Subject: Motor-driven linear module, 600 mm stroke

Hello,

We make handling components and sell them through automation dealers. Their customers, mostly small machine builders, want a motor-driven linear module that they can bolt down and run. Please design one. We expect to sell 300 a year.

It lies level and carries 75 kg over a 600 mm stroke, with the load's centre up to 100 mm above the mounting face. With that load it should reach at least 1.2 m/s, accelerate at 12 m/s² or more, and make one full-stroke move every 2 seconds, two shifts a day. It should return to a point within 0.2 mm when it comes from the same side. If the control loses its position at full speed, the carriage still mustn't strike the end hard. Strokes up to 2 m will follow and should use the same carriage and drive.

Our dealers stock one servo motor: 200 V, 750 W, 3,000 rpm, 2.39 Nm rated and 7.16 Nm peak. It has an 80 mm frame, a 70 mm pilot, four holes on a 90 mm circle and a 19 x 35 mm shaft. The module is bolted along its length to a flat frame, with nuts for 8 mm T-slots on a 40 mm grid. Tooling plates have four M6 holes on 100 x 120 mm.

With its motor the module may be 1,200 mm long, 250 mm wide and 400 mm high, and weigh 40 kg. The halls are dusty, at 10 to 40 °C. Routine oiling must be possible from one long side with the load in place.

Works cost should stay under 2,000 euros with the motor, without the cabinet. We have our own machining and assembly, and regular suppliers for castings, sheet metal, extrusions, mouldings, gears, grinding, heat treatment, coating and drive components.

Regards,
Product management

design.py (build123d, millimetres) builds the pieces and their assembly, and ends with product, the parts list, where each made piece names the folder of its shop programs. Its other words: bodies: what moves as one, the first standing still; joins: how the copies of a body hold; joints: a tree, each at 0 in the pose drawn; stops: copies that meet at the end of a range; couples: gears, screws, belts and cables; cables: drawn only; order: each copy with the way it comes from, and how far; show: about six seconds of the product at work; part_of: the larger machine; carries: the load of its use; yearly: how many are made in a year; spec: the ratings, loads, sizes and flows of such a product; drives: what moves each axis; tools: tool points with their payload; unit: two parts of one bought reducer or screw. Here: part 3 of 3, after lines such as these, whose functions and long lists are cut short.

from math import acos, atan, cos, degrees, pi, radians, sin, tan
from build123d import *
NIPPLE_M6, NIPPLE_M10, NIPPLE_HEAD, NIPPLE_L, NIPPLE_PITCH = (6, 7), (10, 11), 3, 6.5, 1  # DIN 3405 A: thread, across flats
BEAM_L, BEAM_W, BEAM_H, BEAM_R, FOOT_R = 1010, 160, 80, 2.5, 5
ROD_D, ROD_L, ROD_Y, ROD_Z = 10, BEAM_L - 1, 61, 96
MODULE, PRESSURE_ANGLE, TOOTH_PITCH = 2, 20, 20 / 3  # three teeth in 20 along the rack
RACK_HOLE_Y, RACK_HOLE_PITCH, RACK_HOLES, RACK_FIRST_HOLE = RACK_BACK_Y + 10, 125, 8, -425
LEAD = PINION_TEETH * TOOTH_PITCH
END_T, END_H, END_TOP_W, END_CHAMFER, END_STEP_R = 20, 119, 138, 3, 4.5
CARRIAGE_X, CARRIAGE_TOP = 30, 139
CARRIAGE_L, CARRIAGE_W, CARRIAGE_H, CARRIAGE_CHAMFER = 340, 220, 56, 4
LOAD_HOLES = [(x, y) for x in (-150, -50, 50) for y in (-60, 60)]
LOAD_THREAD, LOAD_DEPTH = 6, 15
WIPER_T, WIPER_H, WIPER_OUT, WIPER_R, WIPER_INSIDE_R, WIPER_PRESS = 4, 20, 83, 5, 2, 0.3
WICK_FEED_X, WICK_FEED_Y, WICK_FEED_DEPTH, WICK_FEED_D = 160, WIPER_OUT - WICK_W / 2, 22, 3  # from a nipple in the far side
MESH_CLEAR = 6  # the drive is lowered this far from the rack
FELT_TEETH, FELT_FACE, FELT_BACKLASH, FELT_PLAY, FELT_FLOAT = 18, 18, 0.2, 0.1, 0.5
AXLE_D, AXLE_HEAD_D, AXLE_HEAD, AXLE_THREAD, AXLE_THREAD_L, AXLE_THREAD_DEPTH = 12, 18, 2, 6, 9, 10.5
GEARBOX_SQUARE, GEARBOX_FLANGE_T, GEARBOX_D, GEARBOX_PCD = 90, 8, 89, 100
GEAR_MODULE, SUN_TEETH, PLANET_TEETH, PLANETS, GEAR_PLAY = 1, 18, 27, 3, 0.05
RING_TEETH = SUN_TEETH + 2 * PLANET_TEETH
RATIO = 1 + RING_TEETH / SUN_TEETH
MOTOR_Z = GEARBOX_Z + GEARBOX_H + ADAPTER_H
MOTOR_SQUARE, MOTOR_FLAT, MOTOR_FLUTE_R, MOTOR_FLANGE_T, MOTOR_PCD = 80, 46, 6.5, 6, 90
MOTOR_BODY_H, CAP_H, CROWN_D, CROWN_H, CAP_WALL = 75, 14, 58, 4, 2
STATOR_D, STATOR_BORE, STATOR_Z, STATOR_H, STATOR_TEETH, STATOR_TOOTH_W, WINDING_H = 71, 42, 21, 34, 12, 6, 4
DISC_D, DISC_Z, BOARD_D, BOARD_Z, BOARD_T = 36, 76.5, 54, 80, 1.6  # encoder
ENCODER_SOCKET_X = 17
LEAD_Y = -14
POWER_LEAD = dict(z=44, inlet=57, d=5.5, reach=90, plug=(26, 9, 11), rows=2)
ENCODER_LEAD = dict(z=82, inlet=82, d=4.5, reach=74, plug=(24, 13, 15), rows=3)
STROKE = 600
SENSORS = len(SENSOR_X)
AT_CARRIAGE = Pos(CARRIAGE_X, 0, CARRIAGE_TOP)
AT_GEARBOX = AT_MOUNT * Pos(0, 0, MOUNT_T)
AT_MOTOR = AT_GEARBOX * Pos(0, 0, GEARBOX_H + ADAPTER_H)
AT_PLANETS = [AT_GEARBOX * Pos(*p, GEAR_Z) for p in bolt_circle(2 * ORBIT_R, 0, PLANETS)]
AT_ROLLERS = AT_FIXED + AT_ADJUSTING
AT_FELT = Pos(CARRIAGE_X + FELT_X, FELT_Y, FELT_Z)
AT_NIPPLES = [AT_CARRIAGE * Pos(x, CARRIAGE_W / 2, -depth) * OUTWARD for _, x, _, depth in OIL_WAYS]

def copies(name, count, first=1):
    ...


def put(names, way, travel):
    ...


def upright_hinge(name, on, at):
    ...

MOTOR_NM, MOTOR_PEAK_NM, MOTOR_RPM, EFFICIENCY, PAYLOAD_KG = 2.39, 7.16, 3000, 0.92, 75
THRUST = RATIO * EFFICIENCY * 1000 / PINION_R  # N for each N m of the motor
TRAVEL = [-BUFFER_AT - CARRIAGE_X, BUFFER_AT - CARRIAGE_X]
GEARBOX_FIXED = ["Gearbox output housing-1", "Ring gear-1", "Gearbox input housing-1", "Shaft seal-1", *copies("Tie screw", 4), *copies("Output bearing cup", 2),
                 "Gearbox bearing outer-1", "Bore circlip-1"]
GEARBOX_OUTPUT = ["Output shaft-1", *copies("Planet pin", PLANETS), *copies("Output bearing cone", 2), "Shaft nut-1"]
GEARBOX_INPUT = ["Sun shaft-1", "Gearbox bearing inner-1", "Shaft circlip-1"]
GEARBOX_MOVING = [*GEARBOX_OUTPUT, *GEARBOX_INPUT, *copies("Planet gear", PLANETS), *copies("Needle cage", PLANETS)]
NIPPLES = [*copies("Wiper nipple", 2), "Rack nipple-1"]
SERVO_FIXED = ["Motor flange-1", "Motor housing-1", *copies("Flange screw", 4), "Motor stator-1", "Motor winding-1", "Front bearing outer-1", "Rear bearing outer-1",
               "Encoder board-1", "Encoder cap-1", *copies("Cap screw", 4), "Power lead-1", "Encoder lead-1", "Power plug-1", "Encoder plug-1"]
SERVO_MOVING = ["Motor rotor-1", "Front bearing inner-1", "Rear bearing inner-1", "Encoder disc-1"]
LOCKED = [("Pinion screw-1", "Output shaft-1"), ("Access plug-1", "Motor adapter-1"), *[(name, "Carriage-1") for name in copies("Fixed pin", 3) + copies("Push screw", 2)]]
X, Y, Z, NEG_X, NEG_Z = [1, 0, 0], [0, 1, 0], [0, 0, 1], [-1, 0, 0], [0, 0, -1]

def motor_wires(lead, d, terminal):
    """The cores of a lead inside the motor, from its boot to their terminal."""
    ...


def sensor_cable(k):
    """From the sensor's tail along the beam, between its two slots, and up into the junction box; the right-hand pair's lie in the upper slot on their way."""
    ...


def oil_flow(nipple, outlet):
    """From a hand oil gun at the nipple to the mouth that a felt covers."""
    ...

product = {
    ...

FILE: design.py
    "bodies": {
        "frame": ["Beam-1"],
        "carriage": ["Carriage-1", "Left cover-1", "Right cover-1", *copies("Cover screw", 4), *copies("Wiper", 2), *copies("Roller hub", 6), *copies("Roller spacer", 6),
                     *copies("Fixed pin", 3), *copies("Adjusting pin", 3), *copies("Roller washer", 3), *copies("Roller nut", 3), "Felt axle-1", *NIPPLES,
                     "Gearbox plate-1", *copies("Plate washer", 4), *copies("Plate screw", 4), *copies("Push screw", 2), *copies("Gearbox screw", 4), *GEARBOX_FIXED, "Motor adapter-1",
                     *copies("Adapter screw", 4), "Access plug-1", *SERVO_FIXED, *copies("Motor screw", 4), "Sensor flag-1", *copies("Flag screw", 2)],
        "pinion": [*GEARBOX_OUTPUT, "Key-1", "Pinion-1", "Pinion washer-1", "Pinion screw-1"],
        "rotor": [*SERVO_MOVING, *GEARBOX_INPUT, "Clamp screw-1"],
        "felt pinion": ["Felt pinion-1"],
        **{f"planet {k}": [f"Planet gear-{k}", f"Needle cage-{k}"] for k in range(1, PLANETS + 1)},
        **{f"roller {k}": [f"Track roller-{k}"] for k in range(1, 7)},
    },
    "joins": [
        *[[rod, "Beam-1", "crimp"] for rod in copies("Guide rod", 2)],
        ["Rack dowel-1", "Rack-1", "press"],
        ["Sun shaft-1", "Motor rotor-1", "clamp"],
        ["Slot cover-1", "Beam-1", "snap"],
        *[[screw, piece, "glue"] for screw, piece in LOCKED],  # a thread locker that hand tools undo, as on all screws of rack and drive
    ],
    "joints": [
        {"name": "travel", "type": "slide", "on": "frame", "moves": "carriage", "at": [CARRIAGE_X, 0, ROD_Z], "axis": X, "range": TRAVEL},
        upright_hinge("pinion", "carriage", AT_GEARBOX),
        upright_hinge("rotor", "carriage", AT_MOTOR),
        upright_hinge("felt pinion", "carriage", AT_FELT),
        *[upright_hinge(f"planet {k}", "pinion", at) for k, at in enumerate(AT_PLANETS, 1)],
        *[upright_hinge(f"roller {k}", "carriage", at) for k, at in enumerate(AT_ROLLERS, 1)],
    ],
    # Whatever the controller commands, the slow-down sensors bring the carriage to 250 mm/s before a limit, and the limit stops it within the 5 to the buffer.
    # Should a limit fail, the buffer takes that speed (3 J); 4 further on the cover meets the steel stop.
    "stops": [{"joint": "travel", "at": TRAVEL[0], "between": ["Left cover-1", "Buffer-1"]},
              {"joint": "travel", "at": TRAVEL[1], "between": ["Right cover-1", "Buffer-2"]}],
    "couples": [
        {"follows": "pinion", "drive": "travel", "ratio": -360 / LEAD, "between": ["Pinion-1", "Rack-1"]},
        {"follows": "felt pinion", "drive": "travel", "ratio": -360 / (FELT_TEETH * TOOTH_PITCH), "between": ["Felt pinion-1", "Rack-1"]},
        # The sun and the fixed ring turn the planets; the gearbox's couples name only their carrier
        {"follows": "rotor", "drive": "pinion", "ratio": RATIO, "between": ["Sun shaft-1", "Output shaft-1"], "unit": True},
        *[{"follows": f"planet {k}", "drive": "pinion", "ratio": -RING_TEETH / PLANET_TEETH, "between": [f"Planet gear-{k}", "Output shaft-1"], "unit": True} for k in range(1, PLANETS + 1)],
        *[{"follows": f"roller {k}", "drive": "travel", "between": [f"Track roller-{k}", f"Guide rod-{2 if k <= 3 else 1}"], "friction": True} for k in range(1, 7)],
    ],
    "drives": [{"joint": "travel", "by": ["Motor stator-1", "Motor rotor-1"], "rated": round(MOTOR_NM * THRUST), "peak": round(MOTOR_PEAK_NM * THRUST),
                "speed": round(MOTOR_RPM / 60 / RATIO * LEAD), "brake": False}],
    "tools": [{"on": "Carriage-1", "at": [CARRIAGE_X + LOAD_HOLES[2][0], 0, CARRIAGE_TOP], "payload_kg": PAYLOAD_KG}],
    "carries": [{"on": ["Carriage-1"], "newtons": round(PAYLOAD_KG * 9.81)}],
    # Supply rails, all from the outside cabinet:
    #   200 V three-phase, 4.1 A rated and 12.3 A peak: 10 A breaker -> servo drive with braking resistor (85 J a stop) -> power lead (U, V, W, earth, 0.5 mm2) -> motor winding.
    #   5 V, 0.15 A: the drive's encoder port -> encoder lead (5 V, 0 V, serial pair, screen) -> encoder board.
    #   24 V, 0.14 A: the cabinet's buffered supply -> 1 A fuse -> M12 connector of the junction box (24 V, 0 V, four outputs) -> one cable to each sensor (24 V, 0 V, L, output).
    #   Each L core is tied to 24 V in the box (Light-ON): an output conducts while its slot is clear, and the flag, a broken core or a blown fuse opens it.
    #   Sensors 1 and 4 open the drive's overtravel inputs: it brakes at peak torque. Sensors 2 and 3 open its speed-limit inputs: it brakes at peak torque
    #   to 250 mm/s and runs no faster toward that end, whatever its position count says. Sensor 2 also goes to the home input.
    #   The stop button (stop category 1) works a two-channel safety relay. Its instant contacts open the drive's quick-stop input, which brakes the full load
    #   from full speed in 0.09 s and 61 mm; its delayed contacts open the torque-off inputs 0.2 s later. When the mains fail, the drive makes the same stop
    #   on its DC link, which the braking charges. With torque off, or on a drive fault, its dynamic-brake relay drops and shorts the winding through resistors.
    #   The axis lies level, so the motor has no holding brake. The drive's current monitor guards it against overload.
    #   The motor is earthed through its lead; the beam's earth wire goes between the two washers of the earth screw.
    #   The motor's two leads end in their plugs, where the machine builder's flexing cables take over.
    # Each cable is drawn as one strand for all its cores
    "cables": [motor_wires(POWER_LEAD, 3.6, (STATOR_BORE / 2 + 6, LEAD_Y, POWER_LEAD["inlet"])),
               motor_wires(ENCODER_LEAD, 2.4, (ENCODER_SOCKET_X + 2.5, LEAD_Y + 3, BOARD_Z + BOARD_T + 2)),
               *[sensor_cable(k) for k in range(SENSORS)]],
    "order": [
        {"put": ["Beam-1"]},
        put(copies("Guide rod", 2), X, BEAM_L + 10),
        put(["Rack-1"], Z, 30),
        put(["Rack dowel-1"], Z, 40),
        put(copies("Rack screw", RACK_HOLES), Z, 40),
        put(copies("Slot nut", 4, 5), X, 180),
        put([*copies("Slot nut", 4), *copies("Slot nut", 2, 9), "Earth nut-1"], NEG_X, 360),
        {"group": "carriage", "steps": [
            {"put": ["Carriage-1"]},
            put(copies("Roller spacer", 6), NEG_Z, 35),
            *[put([f"Track roller-{k}", f"Roller hub-{k}"], NEG_Z, 35) for k in range(1, 7)],
            put([*copies("Fixed pin", 3), *copies("Adjusting pin", 3)], NEG_Z, 60),
            put(copies("Roller washer", 3), Z, 20),
            put(copies("Roller nut", 3), Z, 20),
            put(["Felt pinion-1", "Felt axle-1"], NEG_Z, 45),
            put(NIPPLES, Y, 15),
            put(["Wiper-1"], NEG_X, 15),
            put(["Wiper-2"], X, 15),
            put(["Left cover-1"], NEG_X, 15),
            put(["Right cover-1"], X, 15),
            put(copies("Cover screw", 2), NEG_X, 20),
            put(copies("Cover screw", 2, 3), X, 20),
            put(["Sensor flag-1"], NEG_Z, 35),
            put(copies("Flag screw", 2), NEG_Z, 45)]},
        put(["@carriage"], X, 680),  # it runs on with its eccentric pins opened, which are then turned in and locked; the felt pinion rolls into mesh
        {"group": "drive", "steps": [
            {"put": GEARBOX_FIXED + GEARBOX_MOVING},
            put(["Clamp screw-1"], NEG_X, 35),
            put(["Gearbox plate-1"], NEG_Z, 70),
            put(copies("Gearbox screw", 4), NEG_Z, 35),
            put(["Key-1"], X, 8),
            put(["Pinion-1"], NEG_Z, 55),
            put(["Pinion washer-1"], NEG_Z, 15),
            put(["Pinion screw-1"], NEG_Z, 35),
            put(["Motor adapter-1"], Z, 30),
            put(copies("Adapter screw", 4), Z, 45),
            put(SERVO_FIXED + SERVO_MOVING, Z, 45),
            put(copies("Motor screw", 4), Z, 110),
            put(["Access plug-1"], NEG_X, 15)]},
        {"put": ["@drive"], "path": [[0, MESH_CLEAR - 1, 0], [0, 0, 60]]},
        put(copies("Push screw", 2), Y, 80),
        put(copies("Plate washer", 4), Z, 15),
        put(copies("Plate screw", 4), Z, 25),
        *[step for k, inward, outward in ((1, X, NEG_X), (2, NEG_X, X)) for step in (
            {"group": f"end {k}", "steps": [
                {"put": [f"End plate-{k}"]},
                put([f"Buffer-{k}", f"Stop sleeve-{k}"], inward, 15),
                put([f"Buffer screw-{k}", f"Stop screw-{k}"], inward, 40)]},
            put([f"@end {k}"], outward, 40),
            put(copies("End screw", 4, 4 * k - 3), outward, 50))],
        *[step for k in range(1, SENSORS + 1) for step in (
            {"group": f"sensor {k}", "steps": [
                {"put": [f"Sensor bracket-{k}"]},
                put([f"Sensor-{k}"], NEG_X, 15),
                put(copies("Sensor screw", 2, 2 * k - 1), NEG_X, 15)]},
            put([f"@sensor {k}"], Y, 40))],
        put(["Junction box-1", "Large washer-1"], Y, 40),
        put(["Earth washer-1"], Y, 15),
        put([*copies("Bracket screw", 2 * SENSORS), *copies("Box screw", 2), "Earth screw-1"], Y, 60),
        put(["Slot cover-1"], Y, 15),
    ],
    "show": [
        {"move": {"travel": -STROKE / 2 - CARRIAGE_X}, "seconds": 1.7},
        {"move": {"travel": STROKE / 2 - CARRIAGE_X}, "seconds": 2.4},
        {"move": {"travel": -150}, "seconds": 1.4},
        {"move": {"travel": 0}, "seconds": 0.6},
    ],
    "spec": {
        "size": [BEAM_L + 2 * END_T, CARRIAGE_W + NIPPLE_HEAD, MOTOR_Z + MOTOR_BODY_H + CAP_H + CROWN_H],
        "grams": 35000,
        "volts": 200,
        "watts": 750,
        "flows": [*[oil_flow(at, AT_CARRIAGE * Pos(end * (CARRIAGE_L / 2 - WIPER_T - 1), WICK_FEED_Y, -WICK_FEED_DEPTH)) for end, at in zip((-1, 1), AT_NIPPLES)],
                  oil_flow(AT_NIPPLES[2], AT_FELT * Pos(AXLE_D / 2 - 1, 0, FELT_FACE / 2))],
        "mates": [["Carriage-1", f"M{LOAD_THREAD}"], ["Motor adapter-1", f"PCD {MOTOR_PCD}"], ["Gearbox plate-1", f"PCD {GEARBOX_PCD}"]],
        "loads": [{"joint": "pinion", "newton_metres": round(MOTOR_PEAK_NM * RATIO * EFFICIENCY)}],
    },
}
